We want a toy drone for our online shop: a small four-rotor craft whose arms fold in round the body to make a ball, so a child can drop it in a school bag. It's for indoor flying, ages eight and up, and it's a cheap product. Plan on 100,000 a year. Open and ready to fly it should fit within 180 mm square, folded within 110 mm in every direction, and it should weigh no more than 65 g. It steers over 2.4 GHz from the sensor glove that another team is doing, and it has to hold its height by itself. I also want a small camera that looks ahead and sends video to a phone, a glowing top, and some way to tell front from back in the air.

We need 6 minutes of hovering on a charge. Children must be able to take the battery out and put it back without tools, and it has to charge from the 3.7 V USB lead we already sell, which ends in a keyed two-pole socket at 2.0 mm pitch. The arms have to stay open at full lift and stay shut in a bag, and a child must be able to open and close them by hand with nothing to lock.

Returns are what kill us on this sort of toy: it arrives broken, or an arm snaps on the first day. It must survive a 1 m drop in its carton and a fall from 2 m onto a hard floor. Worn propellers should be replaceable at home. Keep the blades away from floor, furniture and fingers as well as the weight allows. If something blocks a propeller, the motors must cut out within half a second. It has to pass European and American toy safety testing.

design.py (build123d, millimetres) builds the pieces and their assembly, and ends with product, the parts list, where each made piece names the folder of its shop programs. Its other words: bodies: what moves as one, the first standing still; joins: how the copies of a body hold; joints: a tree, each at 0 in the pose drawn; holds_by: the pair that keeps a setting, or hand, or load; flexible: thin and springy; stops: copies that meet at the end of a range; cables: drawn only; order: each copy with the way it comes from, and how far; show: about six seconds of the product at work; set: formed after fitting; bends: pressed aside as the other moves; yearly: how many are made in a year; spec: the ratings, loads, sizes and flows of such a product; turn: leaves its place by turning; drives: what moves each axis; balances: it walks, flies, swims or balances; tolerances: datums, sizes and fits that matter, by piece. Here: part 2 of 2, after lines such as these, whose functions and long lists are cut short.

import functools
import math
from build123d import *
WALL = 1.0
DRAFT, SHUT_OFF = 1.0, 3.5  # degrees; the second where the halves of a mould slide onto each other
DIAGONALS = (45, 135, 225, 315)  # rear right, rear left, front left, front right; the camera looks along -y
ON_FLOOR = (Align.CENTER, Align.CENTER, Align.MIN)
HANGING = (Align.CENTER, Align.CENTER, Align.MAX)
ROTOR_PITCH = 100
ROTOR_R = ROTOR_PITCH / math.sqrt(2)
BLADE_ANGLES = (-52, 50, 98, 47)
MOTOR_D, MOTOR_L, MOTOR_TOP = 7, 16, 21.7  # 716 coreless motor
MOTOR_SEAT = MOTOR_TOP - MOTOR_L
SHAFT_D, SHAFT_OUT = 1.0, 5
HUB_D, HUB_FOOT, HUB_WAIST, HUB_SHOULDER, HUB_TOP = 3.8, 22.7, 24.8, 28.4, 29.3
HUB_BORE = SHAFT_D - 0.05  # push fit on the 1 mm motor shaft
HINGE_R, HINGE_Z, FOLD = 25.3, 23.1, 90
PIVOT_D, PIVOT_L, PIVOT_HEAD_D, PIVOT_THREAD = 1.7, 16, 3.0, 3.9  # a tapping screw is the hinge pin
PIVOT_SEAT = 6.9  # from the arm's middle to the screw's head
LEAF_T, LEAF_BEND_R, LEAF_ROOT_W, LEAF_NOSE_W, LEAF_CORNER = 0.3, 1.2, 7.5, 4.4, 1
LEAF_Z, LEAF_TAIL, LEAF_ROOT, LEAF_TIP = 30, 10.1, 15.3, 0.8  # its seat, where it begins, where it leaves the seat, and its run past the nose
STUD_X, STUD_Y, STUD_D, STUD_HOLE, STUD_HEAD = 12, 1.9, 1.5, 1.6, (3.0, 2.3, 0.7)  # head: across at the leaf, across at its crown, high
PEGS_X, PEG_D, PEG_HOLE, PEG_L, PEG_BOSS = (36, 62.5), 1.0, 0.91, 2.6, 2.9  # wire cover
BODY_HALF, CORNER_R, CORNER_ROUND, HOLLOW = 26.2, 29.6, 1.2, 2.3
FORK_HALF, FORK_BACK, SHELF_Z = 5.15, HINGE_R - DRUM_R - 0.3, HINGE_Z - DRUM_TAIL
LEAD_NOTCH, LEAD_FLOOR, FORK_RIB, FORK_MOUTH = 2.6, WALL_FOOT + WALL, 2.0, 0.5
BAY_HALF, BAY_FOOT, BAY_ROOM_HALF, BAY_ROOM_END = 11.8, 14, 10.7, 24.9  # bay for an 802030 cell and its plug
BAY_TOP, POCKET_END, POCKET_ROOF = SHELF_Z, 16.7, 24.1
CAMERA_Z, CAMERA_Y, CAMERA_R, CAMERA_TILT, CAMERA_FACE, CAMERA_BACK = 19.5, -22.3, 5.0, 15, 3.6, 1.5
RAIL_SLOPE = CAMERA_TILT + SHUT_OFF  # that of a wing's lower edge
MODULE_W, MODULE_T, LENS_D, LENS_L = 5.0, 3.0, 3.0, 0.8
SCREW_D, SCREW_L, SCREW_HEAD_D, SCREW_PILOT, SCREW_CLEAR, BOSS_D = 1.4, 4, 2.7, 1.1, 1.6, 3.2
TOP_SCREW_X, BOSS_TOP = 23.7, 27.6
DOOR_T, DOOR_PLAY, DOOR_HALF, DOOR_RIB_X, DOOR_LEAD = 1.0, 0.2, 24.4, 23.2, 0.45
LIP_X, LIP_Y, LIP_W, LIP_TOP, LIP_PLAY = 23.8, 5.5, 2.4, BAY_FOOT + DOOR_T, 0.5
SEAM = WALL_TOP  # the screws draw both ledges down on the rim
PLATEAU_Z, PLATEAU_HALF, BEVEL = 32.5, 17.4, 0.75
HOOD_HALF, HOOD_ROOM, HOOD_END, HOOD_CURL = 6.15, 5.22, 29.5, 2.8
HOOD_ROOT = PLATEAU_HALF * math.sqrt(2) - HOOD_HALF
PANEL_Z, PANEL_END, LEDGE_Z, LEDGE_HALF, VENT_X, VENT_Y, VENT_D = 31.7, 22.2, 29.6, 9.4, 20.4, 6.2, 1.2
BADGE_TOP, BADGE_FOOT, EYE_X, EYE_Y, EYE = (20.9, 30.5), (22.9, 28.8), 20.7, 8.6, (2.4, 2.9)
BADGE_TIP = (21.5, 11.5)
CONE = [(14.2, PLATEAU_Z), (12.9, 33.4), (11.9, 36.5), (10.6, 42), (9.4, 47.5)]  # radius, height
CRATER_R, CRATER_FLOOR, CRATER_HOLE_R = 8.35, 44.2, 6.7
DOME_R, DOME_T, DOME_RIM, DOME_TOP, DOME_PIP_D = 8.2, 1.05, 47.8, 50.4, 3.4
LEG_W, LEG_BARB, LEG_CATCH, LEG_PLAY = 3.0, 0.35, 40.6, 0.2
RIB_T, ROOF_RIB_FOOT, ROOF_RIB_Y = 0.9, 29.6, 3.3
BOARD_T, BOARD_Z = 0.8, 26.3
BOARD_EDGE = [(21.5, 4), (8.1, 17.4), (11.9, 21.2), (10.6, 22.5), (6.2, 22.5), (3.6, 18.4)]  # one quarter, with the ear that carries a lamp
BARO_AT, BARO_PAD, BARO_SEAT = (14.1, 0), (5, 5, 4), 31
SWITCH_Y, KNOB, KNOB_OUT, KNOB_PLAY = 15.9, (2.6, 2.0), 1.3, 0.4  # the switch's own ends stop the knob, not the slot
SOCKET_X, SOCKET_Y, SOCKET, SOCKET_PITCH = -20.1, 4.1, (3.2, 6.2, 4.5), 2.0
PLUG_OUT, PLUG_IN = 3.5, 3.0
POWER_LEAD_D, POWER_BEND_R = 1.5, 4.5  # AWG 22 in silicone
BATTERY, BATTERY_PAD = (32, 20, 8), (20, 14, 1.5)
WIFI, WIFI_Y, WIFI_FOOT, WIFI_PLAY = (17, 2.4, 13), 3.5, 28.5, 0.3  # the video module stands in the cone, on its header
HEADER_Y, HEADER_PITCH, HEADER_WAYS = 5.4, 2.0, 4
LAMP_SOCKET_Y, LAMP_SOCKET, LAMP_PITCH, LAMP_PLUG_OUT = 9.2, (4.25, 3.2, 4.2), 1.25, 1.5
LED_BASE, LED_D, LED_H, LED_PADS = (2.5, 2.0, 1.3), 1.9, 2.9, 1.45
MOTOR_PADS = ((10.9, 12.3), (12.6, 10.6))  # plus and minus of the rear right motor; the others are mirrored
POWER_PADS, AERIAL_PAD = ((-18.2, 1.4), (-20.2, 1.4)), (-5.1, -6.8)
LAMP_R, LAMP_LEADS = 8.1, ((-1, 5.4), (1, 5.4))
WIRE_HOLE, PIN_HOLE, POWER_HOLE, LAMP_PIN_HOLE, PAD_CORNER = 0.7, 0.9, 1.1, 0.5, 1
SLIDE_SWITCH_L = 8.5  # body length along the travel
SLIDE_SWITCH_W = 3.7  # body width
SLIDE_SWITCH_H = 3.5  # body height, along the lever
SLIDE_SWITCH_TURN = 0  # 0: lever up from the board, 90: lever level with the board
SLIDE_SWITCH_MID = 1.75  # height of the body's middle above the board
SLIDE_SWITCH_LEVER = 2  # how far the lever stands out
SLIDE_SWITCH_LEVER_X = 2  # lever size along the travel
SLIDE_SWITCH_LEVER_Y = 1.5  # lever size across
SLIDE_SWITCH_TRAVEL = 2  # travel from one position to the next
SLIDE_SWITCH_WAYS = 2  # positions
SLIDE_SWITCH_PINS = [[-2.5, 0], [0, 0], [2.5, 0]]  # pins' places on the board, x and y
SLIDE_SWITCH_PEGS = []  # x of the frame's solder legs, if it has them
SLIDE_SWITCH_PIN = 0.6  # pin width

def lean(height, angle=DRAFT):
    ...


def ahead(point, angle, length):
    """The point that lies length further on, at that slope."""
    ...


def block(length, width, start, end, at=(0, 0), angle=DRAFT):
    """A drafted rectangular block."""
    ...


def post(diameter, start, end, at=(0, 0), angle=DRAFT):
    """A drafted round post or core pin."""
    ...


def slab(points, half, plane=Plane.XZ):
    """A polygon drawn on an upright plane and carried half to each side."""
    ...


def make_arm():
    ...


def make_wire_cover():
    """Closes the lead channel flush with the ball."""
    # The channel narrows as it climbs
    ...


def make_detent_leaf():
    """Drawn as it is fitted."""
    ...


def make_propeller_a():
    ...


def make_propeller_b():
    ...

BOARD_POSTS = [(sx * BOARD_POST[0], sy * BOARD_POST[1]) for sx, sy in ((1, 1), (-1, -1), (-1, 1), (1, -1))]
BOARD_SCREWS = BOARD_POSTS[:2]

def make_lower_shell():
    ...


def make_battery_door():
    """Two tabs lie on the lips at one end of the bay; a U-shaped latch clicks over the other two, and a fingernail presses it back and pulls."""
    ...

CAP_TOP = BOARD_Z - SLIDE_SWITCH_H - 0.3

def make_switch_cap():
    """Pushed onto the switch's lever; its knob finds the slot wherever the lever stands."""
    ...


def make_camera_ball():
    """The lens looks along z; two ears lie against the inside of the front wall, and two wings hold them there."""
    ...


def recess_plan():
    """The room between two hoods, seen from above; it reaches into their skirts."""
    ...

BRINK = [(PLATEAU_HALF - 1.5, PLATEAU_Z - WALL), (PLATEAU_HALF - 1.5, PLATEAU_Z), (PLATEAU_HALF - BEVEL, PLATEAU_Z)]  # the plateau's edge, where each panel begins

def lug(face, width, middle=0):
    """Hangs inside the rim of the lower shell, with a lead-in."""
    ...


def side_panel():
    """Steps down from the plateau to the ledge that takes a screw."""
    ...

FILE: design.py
def badge_panel():
    """Slopes down from the plateau to a raised badge with two lamp windows."""
    (top_x, top_z), (foot_x, foot_z) = BADGE_TOP, BADGE_FOOT
    with BuildPart() as panel:
        add(slab([*BRINK, (PLATEAU_HALF, PLATEAU_Z - BEVEL), (top_x - 1, top_z), (foot_x - 0.7, foot_z), (foot_x - 0.7, SEAM),
                  (foot_x - 1.8, SEAM), (top_x - 1.6, top_z - 0.85), (PLATEAU_HALF - 0.5, PLATEAU_Z - WALL - 0.6), (PLATEAU_HALF - 1.1, PLATEAU_Z - WALL)], 16))
        with BuildPart(mode=Mode.PRIVATE) as badge:
            add(slab([(top_x - 1.2, top_z), (top_x - 0.3, top_z), (top_x + 0.3, top_z - 0.25), (foot_x, foot_z), (foot_x, SEAM), (foot_x - 1.2, SEAM)], 14))
            with BuildSketch(Plane.XY.offset(26)) as plan:
                edge = [(top_x - 2, EYE_Y), BADGE_TIP, (foot_x + 0.1, BADGE_TIP[1] - 1.5)]
                Polygon(*[(x, -y) for x, y in edge], *reversed(edge), align=None)
            extrude(plan.sketch, amount=8, mode=Mode.INTERSECT)
        add(badge.part)
        add(recess_plan(), mode=Mode.INTERSECT)
        add(lug(BODY_HALF - HOLLOW - WALL, 5))
        with BuildSketch(Plane.XY.offset(26)):
            with Locations((EYE_X, EYE_Y), (EYE_X, -EYE_Y)):
                Ellipse(EYE[0] / 2, EYE[1] / 2)
        extrude(amount=8, mode=Mode.SUBTRACT)
        # Room for each lamp's base
        with Locations(*[(EYE_X, side * EYE_Y, BOARD_Z + BOARD_T) for side in (1, -1)]):
            Box(LED_BASE[1] + 0.5, LED_BASE[0] + 0.7, LED_BASE[2] + 0.35, align=ON_FLOOR, mode=Mode.SUBTRACT)
    return panel.part


def hood():
    """A corner of the plateau: it roofs the knuckle, and its skirts stand on the fork."""
    bend, lip_z = HOOD_END - HOOD_CURL, PLATEAU_Z - HOOD_CURL
    with BuildPart() as part:
        with BuildSketch(Plane.XZ):
            with BuildLine():
                Polyline((HOOD_END, lip_z), (HOOD_END + 0.03, SEAM), (HOOD_ROOT + 1.5, SEAM), (HOOD_ROOT - 0.3, PLATEAU_Z - WALL), (HOOD_ROOT - 2, PLATEAU_Z - WALL),
                         (HOOD_ROOT - 2, PLATEAU_Z), (bend, PLATEAU_Z))
                RadiusArc((bend, PLATEAU_Z), (HOOD_END, lip_z), HOOD_CURL)
            make_face()
        extrude(amount=HOOD_HALF + 1, both=True)
        shoulder = HOOD_HALF - lean(PLATEAU_Z - SEAM)
        side = [(HOOD_HALF + lean(1), SEAM - 1), (shoulder, PLATEAU_Z - BEVEL), (shoulder - 2 * BEVEL, PLATEAU_Z + BEVEL)]
        add(slab([*side, *[(-y, z) for y, z in reversed(side)]], 40, Plane.YZ), mode=Mode.INTERSECT)
    return part.part


def hood_room():
    bend, lip_z = HOOD_END - HOOD_CURL, PLATEAU_Z - HOOD_CURL
    with BuildPart() as part:
        with BuildSketch(Plane.XZ):
            with BuildLine():
                Polyline((HOOD_END - WALL, lip_z), (HOOD_END + 1, lip_z), (HOOD_END + 1, SEAM - 1), (HOOD_ROOT - 2.5, SEAM - 1), (HOOD_ROOT - 2.5, PLATEAU_Z - WALL), (bend, PLATEAU_Z - WALL))
                RadiusArc((bend, PLATEAU_Z - WALL), (HOOD_END - WALL, lip_z), HOOD_CURL - WALL)
            make_face()
        extrude(amount=HOOD_HALF, both=True)
        add(block(80, 2 * (HOOD_ROOM + lean(2)), SEAM - 2, PLATEAU_Z), mode=Mode.INTERSECT)
    return part.part


@functools.cache
def under_roof():
    """All that lies below the middle of the wall of cone and plateau: ribs and posts end there."""
    with BuildPart() as part:
        with BuildSketch(Plane.XZ):
            Polygon((0, SEAM), (PANEL_END - WALL / 2, SEAM), (PANEL_END - WALL / 2, PANEL_Z - WALL / 2), (PLATEAU_HALF, PANEL_Z - WALL / 2), (PLATEAU_HALF - 1, PLATEAU_Z - WALL / 2),
                    (13.4, PLATEAU_Z - WALL / 2 + 0.1), (12.3, 33.4), (11.4, 36.5), (10.1, 42), (9.6, CRATER_FLOOR - WALL / 2), (0, CRATER_FLOOR - WALL / 2), align=None)
        revolve(axis=Axis.Z)
    return part.part


def roof_ribs():
    """Tie the cone's foot to a screw's ledge, and flank the barometer's foam."""
    with BuildPart() as part:
        add([block(12, RIB_T + 0.2, 39, ROOF_RIB_FOOT, (16.6, side * ROOF_RIB_Y), 0.6) for side in (1, -1)])
        add(under_roof(), mode=Mode.INTERSECT)
    return part.part


def leaf_seat(staked):
    """The edge that a detent leaf bends over, and the two studs that are staked over its tail."""
    foot, crown, high = STUD_HEAD
    under = LEAF_Z - LEAF_T
    with BuildPart() as part:
        add(block(RIB_T + 0.1, 2 * HOOD_HALF, PLATEAU_Z - WALL / 2, LEAF_Z, (LEAF_ROOT - RIB_T / 2, 0)))
        with BuildPart(mode=Mode.PRIVATE) as posts:
            add([post(STUD_D + 0.9, 39, LEAF_Z, (STUD_X, side * STUD_Y), 0.6) for side in (1, -1)])
            add([block(LEAF_ROOT - STUD_X - 0.3, RIB_T + 0.1, 35, LEAF_Z, ((LEAF_ROOT + STUD_X - 0.3) / 2, side * STUD_Y), 0.6) for side in (1, -1)])
            add(under_roof(), mode=Mode.INTERSECT)
        add(posts.part)
        with Locations((STUD_X, STUD_Y, under), (STUD_X, -STUD_Y, under)):
            Cylinder(STUD_D / 2, LEAF_T, align=ON_FLOOR)
            if staked:
                Cone(crown / 2, foot / 2, high, align=HANGING)
            else:
                Cylinder(STUD_D / 2, high * (foot**2 + foot * crown + crown**2) / (3 * STUD_D**2) + 0.05, align=HANGING)
        if not staked:
            chamfer(part.edges().group_by(Axis.Z)[0], 0.3)
    return part.part


def module_guides():
    """Two slots in the cone steady the video module's upper corners."""
    slot, top, foot = BOARD_T / 2 + WIFI_PLAY, CRATER_FLOOR - WALL / 2, WIFI_FOOT + WIFI[2] - 2.2
    with BuildPart() as part:
        for side in (1, -1):
            rib = [(slot - 0.05, top), (slot, foot + 1.2), (slot + RIB_T / 2, foot), (slot + RIB_T, foot), (slot + RIB_T + 0.05, top)]
            add(slab([(WIFI_Y + side * y, z) for y, z in rib], 12, Plane.YZ))
        add(block(WIFI[0] - 2.6, 20, foot - 1, top + 1), mode=Mode.SUBTRACT)
        add(under_roof(), mode=Mode.INTERSECT)
    return part.part


TOP_TURN = 45  # the top shell is drawn with its hoods along x and y


def make_top_shell(staked=True):
    (foot_r, _), (top_r, top_z) = CONE[0], CONE[-1]
    inside = [(foot_r - 1.2, PLATEAU_Z - WALL), (11.7, 33.4), (10.9, 36.5), (9.6, 42), (9.3, CRATER_FLOOR - WALL)]
    with BuildPart() as shell:
        with BuildSketch(Plane.XY.offset(PLATEAU_Z - WALL)):
            Rectangle(2 * (PLATEAU_HALF - 1.2), 2 * (PLATEAU_HALF - 1.2), rotation=45)
            Circle(foot_r, mode=Mode.SUBTRACT)
        extrude(amount=WALL)
        with BuildSketch(Plane.XZ):
            with BuildLine():
                Spline(*CONE)
                Polyline(CONE[-1], (CRATER_R + 0.3, top_z), (CRATER_R + 0.04, top_z - 0.3), (CRATER_R, CRATER_FLOOR), (CRATER_HOLE_R, CRATER_FLOOR), (CRATER_HOLE_R, CRATER_FLOOR - WALL), inside[-1])
                Spline(*inside)
                Polyline(inside[0], (foot_r + 0.5, PLATEAU_Z - WALL), (foot_r + 0.5, PLATEAU_Z), CONE[0])
            make_face()
        revolve(axis=Axis.Z)
        with PolarLocations(0, 2, 90 - TOP_TURN):
            add(badge_panel())
        with PolarLocations(0, 2, -TOP_TURN):
            add(side_panel())
            add(roof_ribs())
            # Ways for the dome's legs, and the ribs that they catch under
            with Locations((CRATER_R - 0.05, 0, CRATER_FLOOR - WALL / 2)):
                Box(3, LEG_W + 0.6, WALL + 0.2, align=(Align.MAX, Align.CENTER, Align.CENTER), mode=Mode.SUBTRACT)
            add(slab([(CRATER_R, LEG_CATCH), (10.3, LEG_CATCH), (9.6, CRATER_FLOOR - 0.7), (CRATER_R - 0.03, CRATER_FLOOR - 0.7)], 0.6))
        with PolarLocations(0, 4):
            add(hood())
            add(hood_room(), mode=Mode.SUBTRACT)
            add(leaf_seat(staked))
        add(module_guides(), rotation=(0, 0, -TOP_TURN))
        # Seat for the barometer's foam
        add(block(3.2, BARO_PAD[1], PLATEAU_Z - WALL + 0.3, BARO_SEAT, (BARO_AT[0] + 0.4, 0)), rotation=(0, 0, -TOP_TURN))
    return shell.part


DOME_FOOT = CRATER_FLOOR + BOARD_T + 0.05


def leg_flanks():
    return block(30, LEG_W, DOME_FOOT + 0.5, LEG_CATCH - 2, angle=SHUT_OFF)


def make_dome():
    catch, ledge, tip = CRATER_R + LEG_BARB, LEG_CATCH - LEG_PLAY, LEG_CATCH - 1.6
    with BuildPart() as dome:
        with BuildSketch(Plane.XZ):
            with BuildLine():
                Polyline((DOME_R, DOME_RIM - 0.3), (DOME_R, DOME_FOOT), (DOME_R - DOME_T, DOME_FOOT), (DOME_R - DOME_T - 0.05, DOME_RIM - 0.8))
                RadiusArc((DOME_R - DOME_T - 0.05, DOME_RIM - 0.8), (1, DOME_TOP - DOME_T - 0.1), -12)
                Polyline((1, DOME_TOP - DOME_T - 0.1), (0, DOME_TOP - DOME_T - 0.1), (0, DOME_TOP + 0.15), (DOME_PIP_D / 2 - 0.25, DOME_TOP + 0.15), (DOME_PIP_D / 2, DOME_TOP - 0.1))
                RadiusArc((DOME_PIP_D / 2, DOME_TOP - 0.1), (DOME_R - 0.5, DOME_RIM), 13)
                Polyline((DOME_R - 0.5, DOME_RIM), (DOME_R - 0.3, DOME_RIM), (DOME_R, DOME_RIM - 0.3))
            make_face()
        revolve(axis=Axis.Z)
        with BuildPart(mode=Mode.PRIVATE) as legs:
            with BuildSketch(Plane.XZ):
                Polygon((DOME_R - DOME_T, DOME_FOOT), (DOME_R - DOME_T + 0.06, tip), (DOME_R - 0.1, tip), (catch, ledge - 0.3), (catch, ledge), (DOME_R + 0.05, ledge), (DOME_R, DOME_FOOT), align=None)
            revolve(axis=Axis.Z)
            add(leg_flanks(), mode=Mode.INTERSECT)
        add(legs.part)
    return dome.part


# ---------------------------------------------------------------- Boards and pads

MOTOR_SIDES = ((1, 1), (-1, 1), (-1, -1), (1, -1))
SWITCH_PINS = [(x, SWITCH_Y) for x, _ in SLIDE_SWITCH_PINS]
HEADER_PINS = [((n - (HEADER_WAYS - 1) / 2) * HEADER_PITCH, HEADER_Y) for n in range(HEADER_WAYS)]
LAMP_PINS = [(side * LAMP_PITCH / 2, LAMP_SOCKET_Y) for side in (-1, 1)]
EYES = [(sx * EYE_Y, sy * EYE_X) for sx, sy in MOTOR_SIDES]
BOARD_OUTLINE = [(sx * x, sy * y) for sx, sy in MOTOR_SIDES for x, y in BOARD_EDGE[::sx * sy]]


def motor_pads(k):
    return [(MOTOR_SIDES[k][0] * x, MOTOR_SIDES[k][1] * y) for x, y in MOTOR_PADS]


def make_flight_board():
    with BuildPart() as board:
        with BuildSketch() as plan:
            Polygon(*BOARD_OUTLINE, align=None)
            fillet(plan.vertices(), 0.6)
            with Locations(*BOARD_POSTS):
                Circle(SCREW_CLEAR / 2, mode=Mode.SUBTRACT)
            with Locations(*SWITCH_PINS, *HEADER_PINS):
                Circle(PIN_HOLE / 2, mode=Mode.SUBTRACT)
            with Locations(*POWER_PADS):
                Circle(POWER_HOLE / 2, mode=Mode.SUBTRACT)
            with Locations(*LAMP_PINS):
                Circle(LAMP_PIN_HOLE / 2, mode=Mode.SUBTRACT)
            with Locations(*[p for k in range(4) for p in motor_pads(k)], AERIAL_PAD):
                Circle(WIRE_HOLE / 2, mode=Mode.SUBTRACT)
        extrude(amount=BOARD_T)
    return board.part


def make_lamp_board():
    with BuildPart() as board:
        with BuildSketch() as plan:
            Circle(LAMP_R)
            with PolarLocations(LAMP_R, 2):
                RectangleRounded(3.2, LEG_W + 0.6, 0.6, mode=Mode.SUBTRACT)
            with Locations(*LAMP_LEADS):
                Circle(WIRE_HOLE / 2, mode=Mode.SUBTRACT)
        extrude(amount=BOARD_T)
    return board.part


def pad(length, width, thickness):
    with BuildPart() as foam:
        with BuildSketch():
            RectangleRounded(length, width, PAD_CORNER)
        extrude(amount=thickness)
    return foam.part


def make_barometer_pad():
    """Its adhesive face is stuck under the roof; the bare, open cells of the other face lie on the sensor."""
    return pad(*BARO_PAD)


def make_battery_pad():
    return pad(*BATTERY_PAD)


# ---------------------------------------------------------------- Bought parts


def make_motor_can():
    with BuildPart() as can:
        Cylinder(MOTOR_D / 2, MOTOR_L, align=HANGING)
        fillet(can.edges().group_by(Axis.Z)[-1], 0.4)
        with Locations((0, 0, 0.2)):
            Cylinder(1.25, 0.6)
        with Locations((0, 0, -MOTOR_L)):
            Cylinder(MOTOR_D / 2 - 0.5, 0.8, mode=Mode.SUBTRACT)
        with PolarLocations(MOTOR_D * 0.3, 3, 90):
            Hole(0.35, 0.6)
        with Locations((0, 0, 0.5)):
            Hole(SHAFT_D / 2 + 0.03, MOTOR_L - 1.5)
    return can.part


def make_motor_shaft():
    with BuildPart() as shaft:
        with Locations((0, 0, SHAFT_OUT)):
            Cylinder(SHAFT_D / 2, SHAFT_OUT + MOTOR_L - 3, align=HANGING)
        chamfer(shaft.edges().group_by(Axis.Z)[-1], 0.1)
    return shaft.part


def screw(diameter, length, head, high):
    """A pan head with a cross recess; the shank points to -z."""
    with BuildPart() as part:
        Cylinder(head / 2, high, align=ON_FLOOR)
        fillet(part.edges().group_by(Axis.Z)[-1], high * 0.45)
        with Locations((0, 0, high)):
            Box(head * 0.55, 0.35, high * 1.2, mode=Mode.SUBTRACT)
            Box(0.35, head * 0.55, high * 1.2, mode=Mode.SUBTRACT)
        Cylinder(diameter / 2, length, align=HANGING)
        chamfer(part.edges().group_by(Axis.Z)[0], diameter * 0.2)
    return part.part


def make_screw():
    return screw(SCREW_D, SCREW_L, SCREW_HEAD_D, 1.1)


def make_hinge_screw():
    return screw(PIVOT_D, PIVOT_L, PIVOT_HEAD_D, 1.1)


def make_battery():
    """Pouch cell 802030 with its protection board taped in at -x."""
    with BuildPart() as cell:
        Box(*BATTERY, align=ON_FLOOR)
        fillet(cell.edges().filter_by(Axis.X), 1.8)
        fillet(cell.faces().filter_by(Axis.X).edges(), 0.7)
    return cell.part


def plug_section(grow):
    """Keyed by two cut corners."""
    with BuildSketch() as section:
        Rectangle(SOCKET[0] - 1 + grow, SOCKET[1] - 1 + grow)
        chamfer(section.vertices().group_by(Axis.X)[0], 0.5)
    return section.sketch


def grip_ridge(z):
    """A ridge across both broad faces, for finger and thumb."""
    with BuildPart() as ridge:
        with Locations((0, 0, z)):
            Box(SOCKET[0], SOCKET[1], 0.8)
    return ridge.part


def make_battery_socket():
    with BuildPart() as socket:
        Box(SOCKET[0] - 0.3, SOCKET[1], SOCKET[2], align=HANGING)
        add(grip_ridge(-0.4))
        extrude(plug_section(0).moved(Pos(0, 0, -SOCKET[2])), amount=PLUG_IN, mode=Mode.SUBTRACT)
    return socket.part


def make_battery_plug():
    with BuildPart() as plug:
        Box(SOCKET[0] - 0.3, SOCKET[1], PLUG_OUT, align=HANGING)
        add(grip_ridge(0.4 - PLUG_OUT))
        extrude(plug_section(0.03), amount=PLUG_IN - 0.2)
    return plug.part


def lamp_plug_section(grow):
    """Keyed by two cut corners."""
    with BuildSketch() as section:
        Rectangle(LAMP_SOCKET[0] - 1 + grow, LAMP_SOCKET[1] - 1 + grow)
        chamfer(section.vertices().group_by(Axis.Y)[0], 0.4)
    return section.sketch


def make_lamp_socket():
    with BuildPart() as socket:
        Box(*LAMP_SOCKET, align=ON_FLOOR)
        extrude(lamp_plug_section(0).moved(Pos(0, 0, LAMP_SOCKET[2])), amount=-PLUG_IN, mode=Mode.SUBTRACT)
        with Locations(*[(x, 0) for x, _ in LAMP_PINS]):
            Cylinder(LAMP_PIN_HOLE / 2 - 0.07, BOARD_T + 0.8, align=HANGING)
    return socket.part


def make_lamp_plug():
    with BuildPart() as plug:
        Box(*LAMP_SOCKET[:2], LAMP_PLUG_OUT, align=ON_FLOOR)
        extrude(lamp_plug_section(0.03), amount=0.2 - PLUG_IN)
    return plug.part


def make_direction_lamp():
    """Subminiature LED; its lens stands in a window of the badge."""
    with BuildPart() as lamp:
        Box(*LED_BASE, align=ON_FLOOR)
        Box(2 * LED_PADS + 0.7, 0.5, 0.15, align=ON_FLOOR)
        Cylinder(LED_D / 2, LED_H, align=ON_FLOOR)
        fillet(lamp.edges().group_by(Axis.Z)[-1], LED_D / 2 - 0.05)
    return lamp.part


def make_slide_switch_body():
    run = SLIDE_SWITCH_TRAVEL * (SLIDE_SWITCH_WAYS - 1)
    with BuildPart() as body:
        with Locations(Location((0, 0, SLIDE_SWITCH_MID), (SLIDE_SWITCH_TURN, 0, 0))):
            Box(SLIDE_SWITCH_L - 0.4, SLIDE_SWITCH_W - 0.4, SLIDE_SWITCH_H)  # base
            with Locations((0, 0, 0.4)):
                Box(SLIDE_SWITCH_L, SLIDE_SWITCH_W, SLIDE_SWITCH_H - 0.8)  # steel frame folded round it
            with Locations((0, 0, SLIDE_SWITCH_H / 2)):
                Box(SLIDE_SWITCH_LEVER_X + run + 0.2, SLIDE_SWITCH_LEVER_Y + 0.2, 2, mode=Mode.SUBTRACT)
        with Locations(*[(x, y, -1.2) for x, y in SLIDE_SWITCH_PINS]):
            Box(SLIDE_SWITCH_PIN, 0.4, 4)
        for x in SLIDE_SWITCH_PEGS:
            with Locations((x, 0, -1)):
                Box(0.3, 1.1, 4)
    return body.part


def make_slide_switch_lever():
    with BuildPart() as lever:  # drawn at the -x end of its travel
        with Locations(Location((-SLIDE_SWITCH_TRAVEL * (SLIDE_SWITCH_WAYS - 1) / 2, 0, SLIDE_SWITCH_MID), (SLIDE_SWITCH_TURN, 0, 0))):
            with Locations((0, 0, SLIDE_SWITCH_H / 2 - 0.95)):
                Box(SLIDE_SWITCH_LEVER_X, SLIDE_SWITCH_LEVER_Y, SLIDE_SWITCH_LEVER + 0.95, align=(Align.CENTER, Align.CENTER, Align.MIN))
    return lever.part


def make_camera_module():
    with BuildPart() as module:
        Box(MODULE_W, MODULE_W, MODULE_T, align=HANGING)
        Cylinder(LENS_D / 2, LENS_L, align=ON_FLOOR)
        with Locations((0, 0, LENS_L)):
            Cone(0.4, 0.9, 0.3, align=HANGING, mode=Mode.SUBTRACT)
    return module.part


def make_wifi_board():
    """Stands on its right-angle header, with the shield behind, the flex socket in front and the aerial at its top edge."""
    width, thick, high = WIFI
    rear, row, lift = BOARD_T / 2, HEADER_Y - WIFI_Y, WIFI_FOOT - BOARD_Z - BOARD_T
    with BuildPart() as board:
        with Locations((0, 0, lift)):
            Box(width, BOARD_T, high, align=ON_FLOOR)
        with Locations((0, rear, lift + 2.6)):
            Box(width - 4.5, thick - BOARD_T, high - 5.4, align=(Align.CENTER, Align.MIN, Align.MIN))
        with Locations((0, -rear, lift + 1)):
            Box(7, 1, 3, align=(Align.CENTER, Align.MAX, Align.MIN))
        with Locations((4.6, -rear, lift + high - 1.9)):
            Box(3.2, 1, 1.6, align=(Align.CENTER, Align.MAX, Align.MIN))
        with Locations((0, row, 0)):
            Box(HEADER_WAYS * HEADER_PITCH, HEADER_PITCH, lift, align=ON_FLOOR)
        with Locations(*[(x, row, lift + 1.5) for x, _ in HEADER_PINS]):
            Box(0.5, 0.5, lift + 1.5 + BOARD_T + 0.8, align=HANGING)
            Box(0.5, row, 0.5, align=(Align.CENTER, Align.MAX, Align.MAX))
    return board.part


# ---------------------------------------------------------------- Assembly

ARMS = [Rot(0, 0, angle) for angle in DIAGONALS]
ROTORS = [Pos(ROTOR_PITCH / 2 * sx, ROTOR_PITCH / 2 * sy) * Rot(0, 0, angle) for (sx, sy), angle in zip(MOTOR_SIDES, BLADE_ANGLES)]
CAMERA = Pos(0, CAMERA_Y, CAMERA_Z) * Rot(90 + CAMERA_TILT, 0, 0)
SWITCH = Pos(0, SWITCH_Y, BOARD_Z) * Rot(180, 0, 0)
BOARD_TOP = BOARD_Z + BOARD_T
SOCKET_Z = LIP_TOP + SOCKET[0] / 2
CONNECTOR = Pos(SOCKET_X, SOCKET_Y, SOCKET_Z) * Rot(-90, 0, 0) * Rot(0, 0, 90)  # lies on the door, across the end of the bay

if __name__ == "__main__":
    arm, cover, can, shaft = make_arm(), make_wire_cover(), make_motor_can(), make_motor_shaft()
    prop_a, prop_b, small_screw, hinge_screw = make_propeller_a(), make_propeller_b(), make_screw(), make_hinge_screw()
    leaf, lamp = make_detent_leaf(), make_direction_lamp()
    assembly = Compound(children=[
        Location() * make_lower_shell(),  # Lower shell-1
        Rot(0, 0, TOP_TURN) * make_top_shell(),  # Top shell-1
        Location() * make_dome(),  # Dome-1
        Location() * make_battery_door(),  # Battery door-1
        CAMERA * make_camera_ball(),  # Camera ball-1
        *[place * arm for place in ARMS],  # Arm
        *[place * cover for place in ARMS],  # Wire cover
        *[place * leaf for place in ARMS],  # Detent leaf
        *[place * Pos(HINGE_R, -PIVOT_SEAT, HINGE_Z) * Rot(90, 0, 0) * hinge_screw for place in ARMS],  # Hinge screw
        *[place * Pos(ROTOR_R, 0, MOTOR_TOP) * can for place in ARMS],  # Motor can
        *[place * Pos(0, 0, MOTOR_TOP) * shaft for place in ROTORS],  # Motor shaft
        ROTORS[0] * prop_b,  # Black propeller B-1
        ROTORS[1] * prop_a,  # Black propeller A-1
        ROTORS[2] * prop_b,  # White propeller B-1
        ROTORS[3] * prop_a,  # White propeller A-1
        Pos(0, 0, BOARD_Z) * make_flight_board(),  # Flight board-1
        Pos(0, 0, CRATER_FLOOR) * make_lamp_board(),  # Lamp board-1
        Pos(*BARO_AT, BARO_SEAT - BARO_PAD[2]) * make_barometer_pad(),  # Barometer pad-1
        Pos(0, 0, POCKET_ROOF - BATTERY_PAD[2]) * make_battery_pad(),  # Battery pad-1
        Pos(0, 0, BAY_FOOT + DOOR_T) * make_battery(),  # Battery-1
        CONNECTOR * make_battery_socket(),  # Battery socket-1
        CONNECTOR * Pos(0, 0, -SOCKET[2]) * make_battery_plug(),  # Battery plug-1
        Pos(0, LAMP_SOCKET_Y, BOARD_TOP) * make_lamp_socket(),  # Lamp socket-1
        Pos(0, LAMP_SOCKET_Y, BOARD_TOP + LAMP_SOCKET[2]) * make_lamp_plug(),  # Lamp plug-1
        *[Pos(x, y, BOARD_TOP) * lamp for x, y in EYES[:2]],  # Rear lamp
        *[Pos(x, y, BOARD_TOP) * lamp for x, y in EYES[2:]],  # Front lamp
        SWITCH * make_slide_switch_body(),  # Power switch-1
        SWITCH * make_slide_switch_lever(),  # Switch lever-1
        Pos(-SLIDE_SWITCH_TRAVEL / 2, SWITCH_Y, 0) * make_switch_cap(),  # Switch cap-1
        CAMERA * Pos(0, 0, CAMERA_FACE - 1.3) * make_camera_module(),  # Camera module-1
        Pos(0, WIFI_Y, BOARD_TOP) * make_wifi_board(),  # Wi-Fi board-1
        *[Pos(side * TOP_SCREW_X, 0, BOSS_TOP + WALL + 0.1) * small_screw for side in (1, -1)],  # Screw
        *[Pos(x, y, BOARD_TOP) * small_screw for x, y in BOARD_SCREWS],  # Screw
    ])

NAMES = ("rear right", "rear left", "front left", "front right")
PROPELLERS = ("Black propeller B-1", "Black propeller A-1", "White propeller B-1", "White propeller A-1")
LAMPS = ("Rear lamp-1", "Rear lamp-2", "Front lamp-1", "Front lamp-2")
SENSES = (1, -1, 1, -1)  # anticlockwise from above is +1
LEAD_COLOURS = {1: ("white", "black"), -1: ("red", "blue")}
IN_LINE = [(diagonal - blade + 90) % 180 - 90 for diagonal, blade in zip(DIAGONALS, BLADE_ANGLES)]  # turns the blades along their arm
UP, DOWN = [0, 0, 1], [0, 0, -1]


def at(k, x, y, z):
    """A point or direction of arm k in the product's frame."""
    return list(Vector(x, y, z).rotate(Axis.Z, DIAGONALS[k]))


def arc(centre, radius, first, second, angles, drift=(0, 0, 0)):
    """Points and headings round a centre, from the direction first toward second; drift is how far it moves aside on the way."""
    first, second, drift = Vector(first).normalized(), Vector(second).normalized(), Vector(drift)
    sweep = math.radians(angles[-1] - angles[0])
    turns = [(math.radians(a), (a - angles[0]) / (angles[-1] - angles[0])) for a in angles]
    return [(Vector(centre) + (first * math.cos(a) + second * math.sin(a)) * radius + drift * share, ((second * math.cos(a) - first * math.sin(a)) * radius + drift / sweep).normalized())
            for a, share in turns]


def lead(d, finish, *way):
    return {"d": d, "finish": finish, "through": [["frame", list(point), list(heading)] for point, heading in way]}


def motor_lead(k, pole):
    """From the motor's cap along the spine and under the hinge's barrel, then up past the board's edge and into its pad from above.
    A bow in the neck and one behind the fork pay out the 3.6 mm that folding takes."""
    (sx, sy), (x, y) = MOTOR_SIDES[k], MOTOR_PADS[pole]
    side, under = (1, -1)[pole] * sx * sy, LEAD_FLOOR + 0.55
    in_arm = [((ROTOR_R + 0.6, 1.3, MOTOR_SEAT + 0.4), (0, 0, -1)), ((ROTOR_R - 2.4, 1.6, 3.0), (-1, 0, -0.1)), ((PEGS_X[1], 2.0, 2.6), (-1, 0, 0)), ((54, 1.2, 2.7), (-1, 0, 0.12)),
              ((45, 1.3, 4.6), (-1, 0, 0.35)), ((PEGS_X[0], 2.2, 8.8), (-1, 0, 0.45)), ((30.4, 2.4, 11.8), (-1, 0, 0.65)), ((28.4, 1.4, 15.8), (0.1, 0, 1)), ((27.2, 0.5, 19.6), (-1, 0, 0.9))]
    in_fork = [((HINGE_R - 0.2, 0.4, under), (-1, 0, 0.15)), ((FORK_BACK, 0.4, under), (-1, 0, 0))]
    through = [[body, at(k, px, side * py, pz), at(k, *heading)] for body, way in ((f"{NAMES[k]} arm", in_arm), ("frame", in_fork)) for (px, py, pz), heading in way]
    bow = ([((11.8, 13.1, 20.9), (-1, -0.2, 0.35)), ((10.0, 14.2, 22.7), (-0.3, 0.9, 1)), ((9.9, 16.4, 26.4), UP), ((10.3, 14.5, 28.4), (0.25, -1, 0)), ((x, y, BOARD_TOP), (0.15, -0.5, -1))],
           [((12.2, 12.4, 20.8), (-1, -0.3, 0.3)), ((10.1, 13.1, 22.5), (-0.3, 0.9, 1)), ((10.9, 15.4, 26.2), UP), ((11.9, 13.6, 28.4), (0.45, -1, 0)), ((x, y, BOARD_TOP), (0.1, -0.7, -1))])[pole]
    through += [["frame", [sx * px, sy * py, pz], [sx * hx, sy * hy, hz]] for (px, py, pz), (hx, hy, hz) in bow]
    return {"d": 0.6, "finish": f"{LEAD_COLOURS[SENSES[k]][pole]} pvc", "through": through}


def u_turn(start, way, angles):
    """A lead leaves the connector along y and turns back over it."""
    return arc(Vector(start) + (0, 0, POWER_BEND_R), POWER_BEND_R, DOWN, (0, way, 0), angles)


def board_lead(colour, pole):
    """Long enough for the socket to hang below the belly, where finger and thumb reach it."""
    start = (SOCKET_X + (0.5 - pole) * SOCKET_PITCH, SOCKET_Y, SOCKET_Z)
    return lead(POWER_LEAD_D, f"{colour} silicone", *u_turn(start, 1, (0, 45, 90, 135, 160)), ((*POWER_PADS[pole], BOARD_Z - 0.3), (0.25, -1, 0.2)))


def cell_lead(colour, pole):
    start = (SOCKET_X + (0.5 - pole) * SOCKET_PITCH, SOCKET_Y - SOCKET[2] - PLUG_OUT, SOCKET_Z)
    end = (((-BATTERY[0] / 2, 0.6, 22.2), (1, 0, -1)), ((-BATTERY[0] / 2, 1.6, 19.8), (1, 0, -1.1)))[pole]
    return lead(POWER_LEAD_D, f"{colour} silicone", *u_turn(start, -1, (0, 45, 90, 135, 180)), end)

def lamp_lead(colour, pole):
    """Two turns behind the video module let the top be held aside while the plug goes in."""
    return lead(0.5, f"{colour} pvc", ((*LAMP_PINS[pole], BOARD_TOP + LAMP_SOCKET[2] + LAMP_PLUG_OUT), UP),
                *arc((0, 8.6, 38.4), 3 + 0.7 * pole, (1, 0, 0), UP, range(0, 721, 90), (0, -2.2, 0)), ((*LAMP_LEADS[pole], CRATER_FLOOR + BOARD_T), UP))


def arm_steps(k):
    n = k + 1
    return [{"group": f"{NAMES[k]} arm", "steps": [
                {"put": [f"Arm-{n}"]},
                {"put": [f"Motor can-{n}", f"Motor shaft-{n}"], "from": UP, "travel": 25},
                {"put": [f"Wire cover-{n}"], "from": DOWN, "travel": 15}]},
            {"put": [f"@{NAMES[k]} arm"], "from": at(k, 1, 0, 0), "travel": 20},
            {"put": [f"Hinge screw-{n}"], "from": at(k, 0, -1, 0), "travel": 22}]


BLACK = "#141416 plastic"
MOTOR = "coreless motor 7 x 16, shaft 1, 3.7 V, 50000 rpm"
SLIDE_SWITCH = "slide switch SPDT, 8.5 x 3.7, 2 mm travel, lever 2"

product = {
    "name": "Folding ball quadcopter toy drone",
    "yearly": 100000,
    "pieces": {
        "Lower shell": {"folder": "lower_shell", "material": "ABS", "finish": BLACK},
        "Top shell": {"folder": "top_shell", "material": "ABS", "finish": BLACK, "set": True},
        "Detent leaf": {"folder": "detent_leaf", "material": "stainless spring steel 301", "finish": "stainless steel", "flexible": True},
        "Dome": {"folder": "dome", "material": "PC", "finish": "clear"},
        "Battery door": {"folder": "battery_door", "material": "ABS", "finish": BLACK},
        "Camera ball": {"folder": "camera_ball", "material": "ABS", "finish": BLACK},
        "Switch cap": {"folder": "switch_cap", "material": "ABS", "finish": BLACK},
        "Arm": {"folder": "arm", "material": "ABS", "finish": BLACK},
        "Wire cover": {"folder": "wire_cover", "material": "ABS", "finish": BLACK},
        "Black propeller A": {"folder": "propeller_a", "material": "PP", "finish": "#26262a plastic"},
        "White propeller A": {"folder": "propeller_a", "material": "PP", "finish": "white plastic"},
        "Black propeller B": {"folder": "propeller_b", "material": "PP", "finish": "#26262a plastic"},
        "White propeller B": {"folder": "propeller_b", "material": "PP", "finish": "white plastic"},
        "Flight board": {"folder": "flight_board", "material": "FR4", "finish": "black"},
        "Lamp board": {"folder": "lamp_board", "material": "FR4", "finish": "white"},
        "Barometer pad": {"folder": "barometer_pad", "material": "foam", "finish": "dark grey foam"},
        "Battery pad": {"folder": "battery_pad", "material": "foam", "finish": "dark grey foam"},
        "Motor can": {"bought": MOTOR, "material": "steel, nickel plated", "finish": "nickel", "grams": 2.7},
        "Motor shaft": {"bought": MOTOR, "material": "stainless steel", "finish": "steel", "grams": 0.15},
        "Hinge screw": {"bought": "pan head tapping screw 1.7 x 16, plain shank, threaded at the tip", "material": "steel", "finish": "nickel", "grams": 0.33,
                        "threads": [{"male": True, "d": PIVOT_D, "pitch": -0.5, "from": [0, 0, PIVOT_THREAD - PIVOT_L], "to": [0, 0, -PIVOT_L]}]},
        "Screw": {"bought": "TAPPING 1.4x4", "finish": "nickel"},
        # The protection board is the fuse; the thermistor is read there and has no pole in the plug
        "Battery": {"bought": "lithium polymer pouch cell 802030, 3.7 V, 0.4 Ah, 25C, with protection board and thermistor", "material": "foil pouch, lithium polymer", "finish": "silver foil", "grams": 10},
        "Battery plug": {"bought": "keyed battery plug, 2 poles, 2.0 mm pitch, 9 A", "material": "PA6", "finish": "white plastic", "grams": 0.15},
        "Battery socket": {"bought": "keyed lead socket, 2 poles, 2.0 mm pitch, 9 A", "material": "PA6", "finish": "white plastic", "grams": 0.15},
        "Lamp socket": {"bought": "keyed board socket, 2 poles, 1.25 mm pitch, 1 A", "material": "PA6", "finish": "white plastic", "grams": 0.06},
        "Lamp plug": {"bought": "keyed lead plug, 2 poles, 1.25 mm pitch, 1 A", "material": "PA6", "finish": "white plastic", "grams": 0.04},
        "Front lamp": {"bought": "subminiature LED, 1.9 mm lens, green, 20 mA", "material": "epoxy", "finish": "clear", "grams": 0.02},
        "Rear lamp": {"bought": "subminiature LED, 1.9 mm lens, red, 20 mA", "material": "epoxy", "finish": "clear", "grams": 0.02},
        "Power switch": {"bought": SLIDE_SWITCH, "material": "zinc steel", "finish": "zinc steel", "grams": 0.24},
        "Switch lever": {"bought": SLIDE_SWITCH, "material": "pom", "finish": "black plastic", "grams": 0.04},
        "Camera module": {"bought": "VGA camera module 5 x 5 with lens and flex cable", "material": "plastic and glass", "finish": "black plastic", "grams": 0.3},
        "Wi-Fi board": {"bought": "Wi-Fi video module 17 x 13, 3.7 V 0.6 W, chip aerial, 4-pin header", "material": "FR4", "finish": "blue", "grams": 1.2},
    },
    "bodies": {
        "frame": [],
        **{f"{name} arm": [f"Arm-{k + 1}", f"Wire cover-{k + 1}", f"Motor can-{k + 1}"] for k, name in enumerate(NAMES)},
        **{f"{name} rotor": [f"Motor shaft-{k + 1}", PROPELLERS[k]] for k, name in enumerate(NAMES)},
        "switch": ["Switch lever-1", "Switch cap-1"],
    },
    "joins": [
        *[[f"Motor can-{n}", f"Arm-{n}", "press"] for n in (1, 2, 3, 4)],
        *[[f"Wire cover-{n}", f"Arm-{n}", "press"] for n in (1, 2, 3, 4)],
        *[[prop, f"Motor shaft-{k + 1}", "press"] for k, prop in enumerate(PROPELLERS)],
        ["Dome-1", "Top shell-1", "snap"],
        ["Battery door-1", "Lower shell-1", "snap"],
        *[[f"Detent leaf-{n}", "Top shell-1", "stake"] for n in (1, 2, 3, 4)],
        ["Camera ball-1", "Lower shell-1", "snap"],
        ["Switch cap-1", "Switch lever-1", "press"],
        ["Battery plug-1", "Battery socket-1", "press"],  # this and the next are held by their contacts' grip
        ["Lamp plug-1", "Lamp socket-1", "press"],
        *[[part, "Flight board-1", "solder"] for part in ("Power switch-1", "Lamp socket-1", "Wi-Fi board-1", *LAMPS)],
        ["Barometer pad-1", "Top shell-1", "glue"],  # this and the next two are double-sided tape
        ["Battery pad-1", "Lower shell-1", "glue"],
        ["Camera module-1", "Camera ball-1", "glue"],
    ],
    "joints": [
        *[{"name": f"{name} fold", "type": "hinge", "on": "frame", "moves": f"{name} arm", "at": at(k, HINGE_R, 0, HINGE_Z), "axis": at(k, 0, -1, 0), "range": [0, FOLD],
           "holds_by": [f"Detent leaf-{k + 1}", f"Arm-{k + 1}"]} for k, name in enumerate(NAMES)],
        *[{"name": f"{name} rotor", "type": "hinge", "on": f"{name} arm", "moves": f"{name} rotor", "at": at(k, ROTOR_R, 0, MOTOR_TOP), "axis": UP} for k, name in enumerate(NAMES)],
        {"name": "power", "type": "slide", "on": "frame", "moves": "switch", "at": [0, SWITCH_Y, CAP_TOP], "axis": [1, 0, 0], "range": [0, SLIDE_SWITCH_TRAVEL],
         "holds_by": ["Power switch-1", "Switch lever-1"]},
    ],
    "stops": [
        *[{"joint": f"{name} fold", "at": angle, "between": [f"Arm-{k + 1}", "Lower shell-1"]} for k, name in enumerate(NAMES) for angle in (0, FOLD)],
        *[{"joint": "power", "at": end, "between": ["Switch lever-1", "Power switch-1"]} for end in (0, SLIDE_SWITCH_TRAVEL)],
    ],
    "bends": [[f"Detent leaf-{n}", f"Arm-{n}"] for n in (1, 2, 3, 4)],
    # The motor gives over 30,000 rpm at its rated torque, which is that of hovering; on 3.7 V the propeller holds it to about 23,000 rpm and 26 g of thrust
    "drives": [{"joint": f"{name} rotor", "by": [f"Motor can-{k + 1}", f"Motor shaft-{k + 1}"], "rated": 0.0008, "peak": 0.002, "speed": 180000} for k, name in enumerate(NAMES)],
    "balances": True,
    # The hubs' core pins are held close, so that every propeller grips its shaft
    "tolerances": {prop.split("-")[0]: {"features": [{"at": [0, 0, HUB_WAIST], "d": HUB_BORE, "size": [-0.03, 0.03]}]} for prop in PROPELLERS},
    # Rails:
    #   VBAT 3.7 V, 4 A hovering, 7.5 A at full throttle and 8.5 A at most: battery, plug, socket and AWG 22 leads to J1; feeds the motors and the slide switch
    #   VSW 3.7 V, 0.28 A: behind the slide switch SW1; feeds the dome lamp, the Wi-Fi board and the regulator U5
    #   +3V0, 75 mA: from U5; feeds controller, gyro, barometer, radio and the four direction lamps
    # Motors: MOSFETs Q1 to Q4 on the flight board, two leads each from the pads M1 to M4. The controller reads each motor's current on its shunt (R41 to R44),
    #   holds it to 3 A and the four together to 8.2 A, and stops all four when one takes over 2.2 A for 0.3 s (a blocked rotor)
    # Dome lamp: switched by Q5, plug at J2. Wi-Fi board: header J3. Camera: flex cable to the Wi-Fi board. Radio: 31 mm wire
    # No stop button: with the switch off the gates are pulled down
    "cables": [
        *[motor_lead(k, pole) for k in range(4) for pole in (0, 1)],
        *[way(colour, pole) for way in (board_lead, cell_lead, lamp_lead) for pole, colour in enumerate(("red", "black"))],
        lead(0.3, "orange", ((CAMERA * Pos(0, 0, CAMERA_FACE - 1.3 - MODULE_T)).position, -CAMERA.z_axis.direction), ((0, -19.1, 23), UP), ((0, -19.1, 26.8), UP), ((0, -16.5, 29.3), (0, 1, 0.1)),
             ((0, -4, 30.6), (0, 1, 0.1)), ((0, WIFI_Y - BOARD_T / 2 - 1, WIFI_FOOT + 2.5), (0, 1, 0))),
        lead(0.5, "grey pvc", ((*AERIAL_PAD, BOARD_TOP), UP), ((-5.4, -6.4, 34), UP), ((-3, -7.3, 39.5), (1, -0.3, 0.6)), ((3, -7.4, 41), (1, 0.35, 0)), ((7, -3.6, 38.5), (0.3, 1, -1)), ((7.8, -2, 33.8), (0, 0.1, -1))),
    ],
    # Each arm's leads go through its fork before the screw. They are soldered from above once the board is screwed down, and the camera's flex is plugged in;
    # the top is then tied to the rest by the lamp's plug alone. Plugs and the battery's socket come on their leads
    "order": [
        {"put": ["Lower shell-1"]},
        *[step for k in range(4) for step in arm_steps(k)],
        {"group": "camera", "steps": [{"put": ["Camera ball-1"]}, {"put": ["Camera module-1"], "from": list(-CAMERA.z_axis.direction), "travel": 10}]},
        {"put": ["@camera"], "path": [[0, *ahead((0, 0), RAIL_SLOPE, 4.2)], [0, 0, 20]]},
        {"group": "board", "steps": [
            {"put": ["Flight board-1"]},
            {"put": [*LAMPS, "Lamp socket-1"], "from": UP, "travel": 5},
            {"put": ["Power switch-1", "Switch lever-1"], "from": DOWN, "travel": 5},
            {"put": ["Switch cap-1"], "from": DOWN, "travel": 5},
            {"put": ["Wi-Fi board-1"], "from": UP, "travel": 8}]},
        {"put": ["@board"], "from": UP, "travel": 15},
        {"put": ["Screw-3", "Screw-4"], "from": UP, "travel": 10},
        {"group": "top", "steps": [
            {"put": ["Top shell-1"]},
            {"put": [f"Detent leaf-{n}" for n in (1, 2, 3, 4)], "from": DOWN, "travel": 10},
            {"put": ["Barometer pad-1"], "from": DOWN, "travel": 10},
            {"put": ["Lamp board-1"], "from": UP, "travel": 10},
            {"put": ["Dome-1"], "from": UP, "travel": 12}]},
        {"put": ["Lamp plug-1"], "from": UP, "travel": 10},
        {"put": ["@top"], "from": UP, "travel": 20},
        {"put": ["Screw-1", "Screw-2"], "from": UP, "travel": 10},
        {"put": ["Battery pad-1"], "from": DOWN, "travel": 15},
        {"group": "connector", "steps": [{"put": ["Battery socket-1"]}, {"put": ["Battery plug-1"], "from": [0, -1, 0], "travel": 6}]},
        {"put": ["@connector"], "from": DOWN, "travel": 15},
        {"put": ["Battery-1"], "from": DOWN, "travel": 15},
        {"put": ["Battery door-1"], "turn": {"at": [-LIP_X, 0, LIP_TOP], "axis": [0, 1, 0], "angle": 15}, "path": [[1.5, 0, -0.35], [0, 0, -10]]},
        {"put": list(PROPELLERS), "from": UP, "travel": 8},
    ],
    "show": [
        {"move": {f"{name} rotor": IN_LINE[k] for k, name in enumerate(NAMES)}, "seconds": 0.4},
        {"move": {f"{name} fold": FOLD for name in NAMES}, "seconds": 1.3},
        {"move": {f"{name} fold": 0 for name in NAMES}, "seconds": 1.3},
        {"move": {"power": SLIDE_SWITCH_TRAVEL}, "seconds": 0.3},
        {"light": True, "seconds": 0.3},
        {"move": {f"{name} rotor": SENSES[k] * 2880 for k, name in enumerate(NAMES)}, "seconds": 3, "steady": True},
    ],
    "spec": {"grams": 50, "volts": 3.7, "watts": 14, "run_hours": 0.1},
}
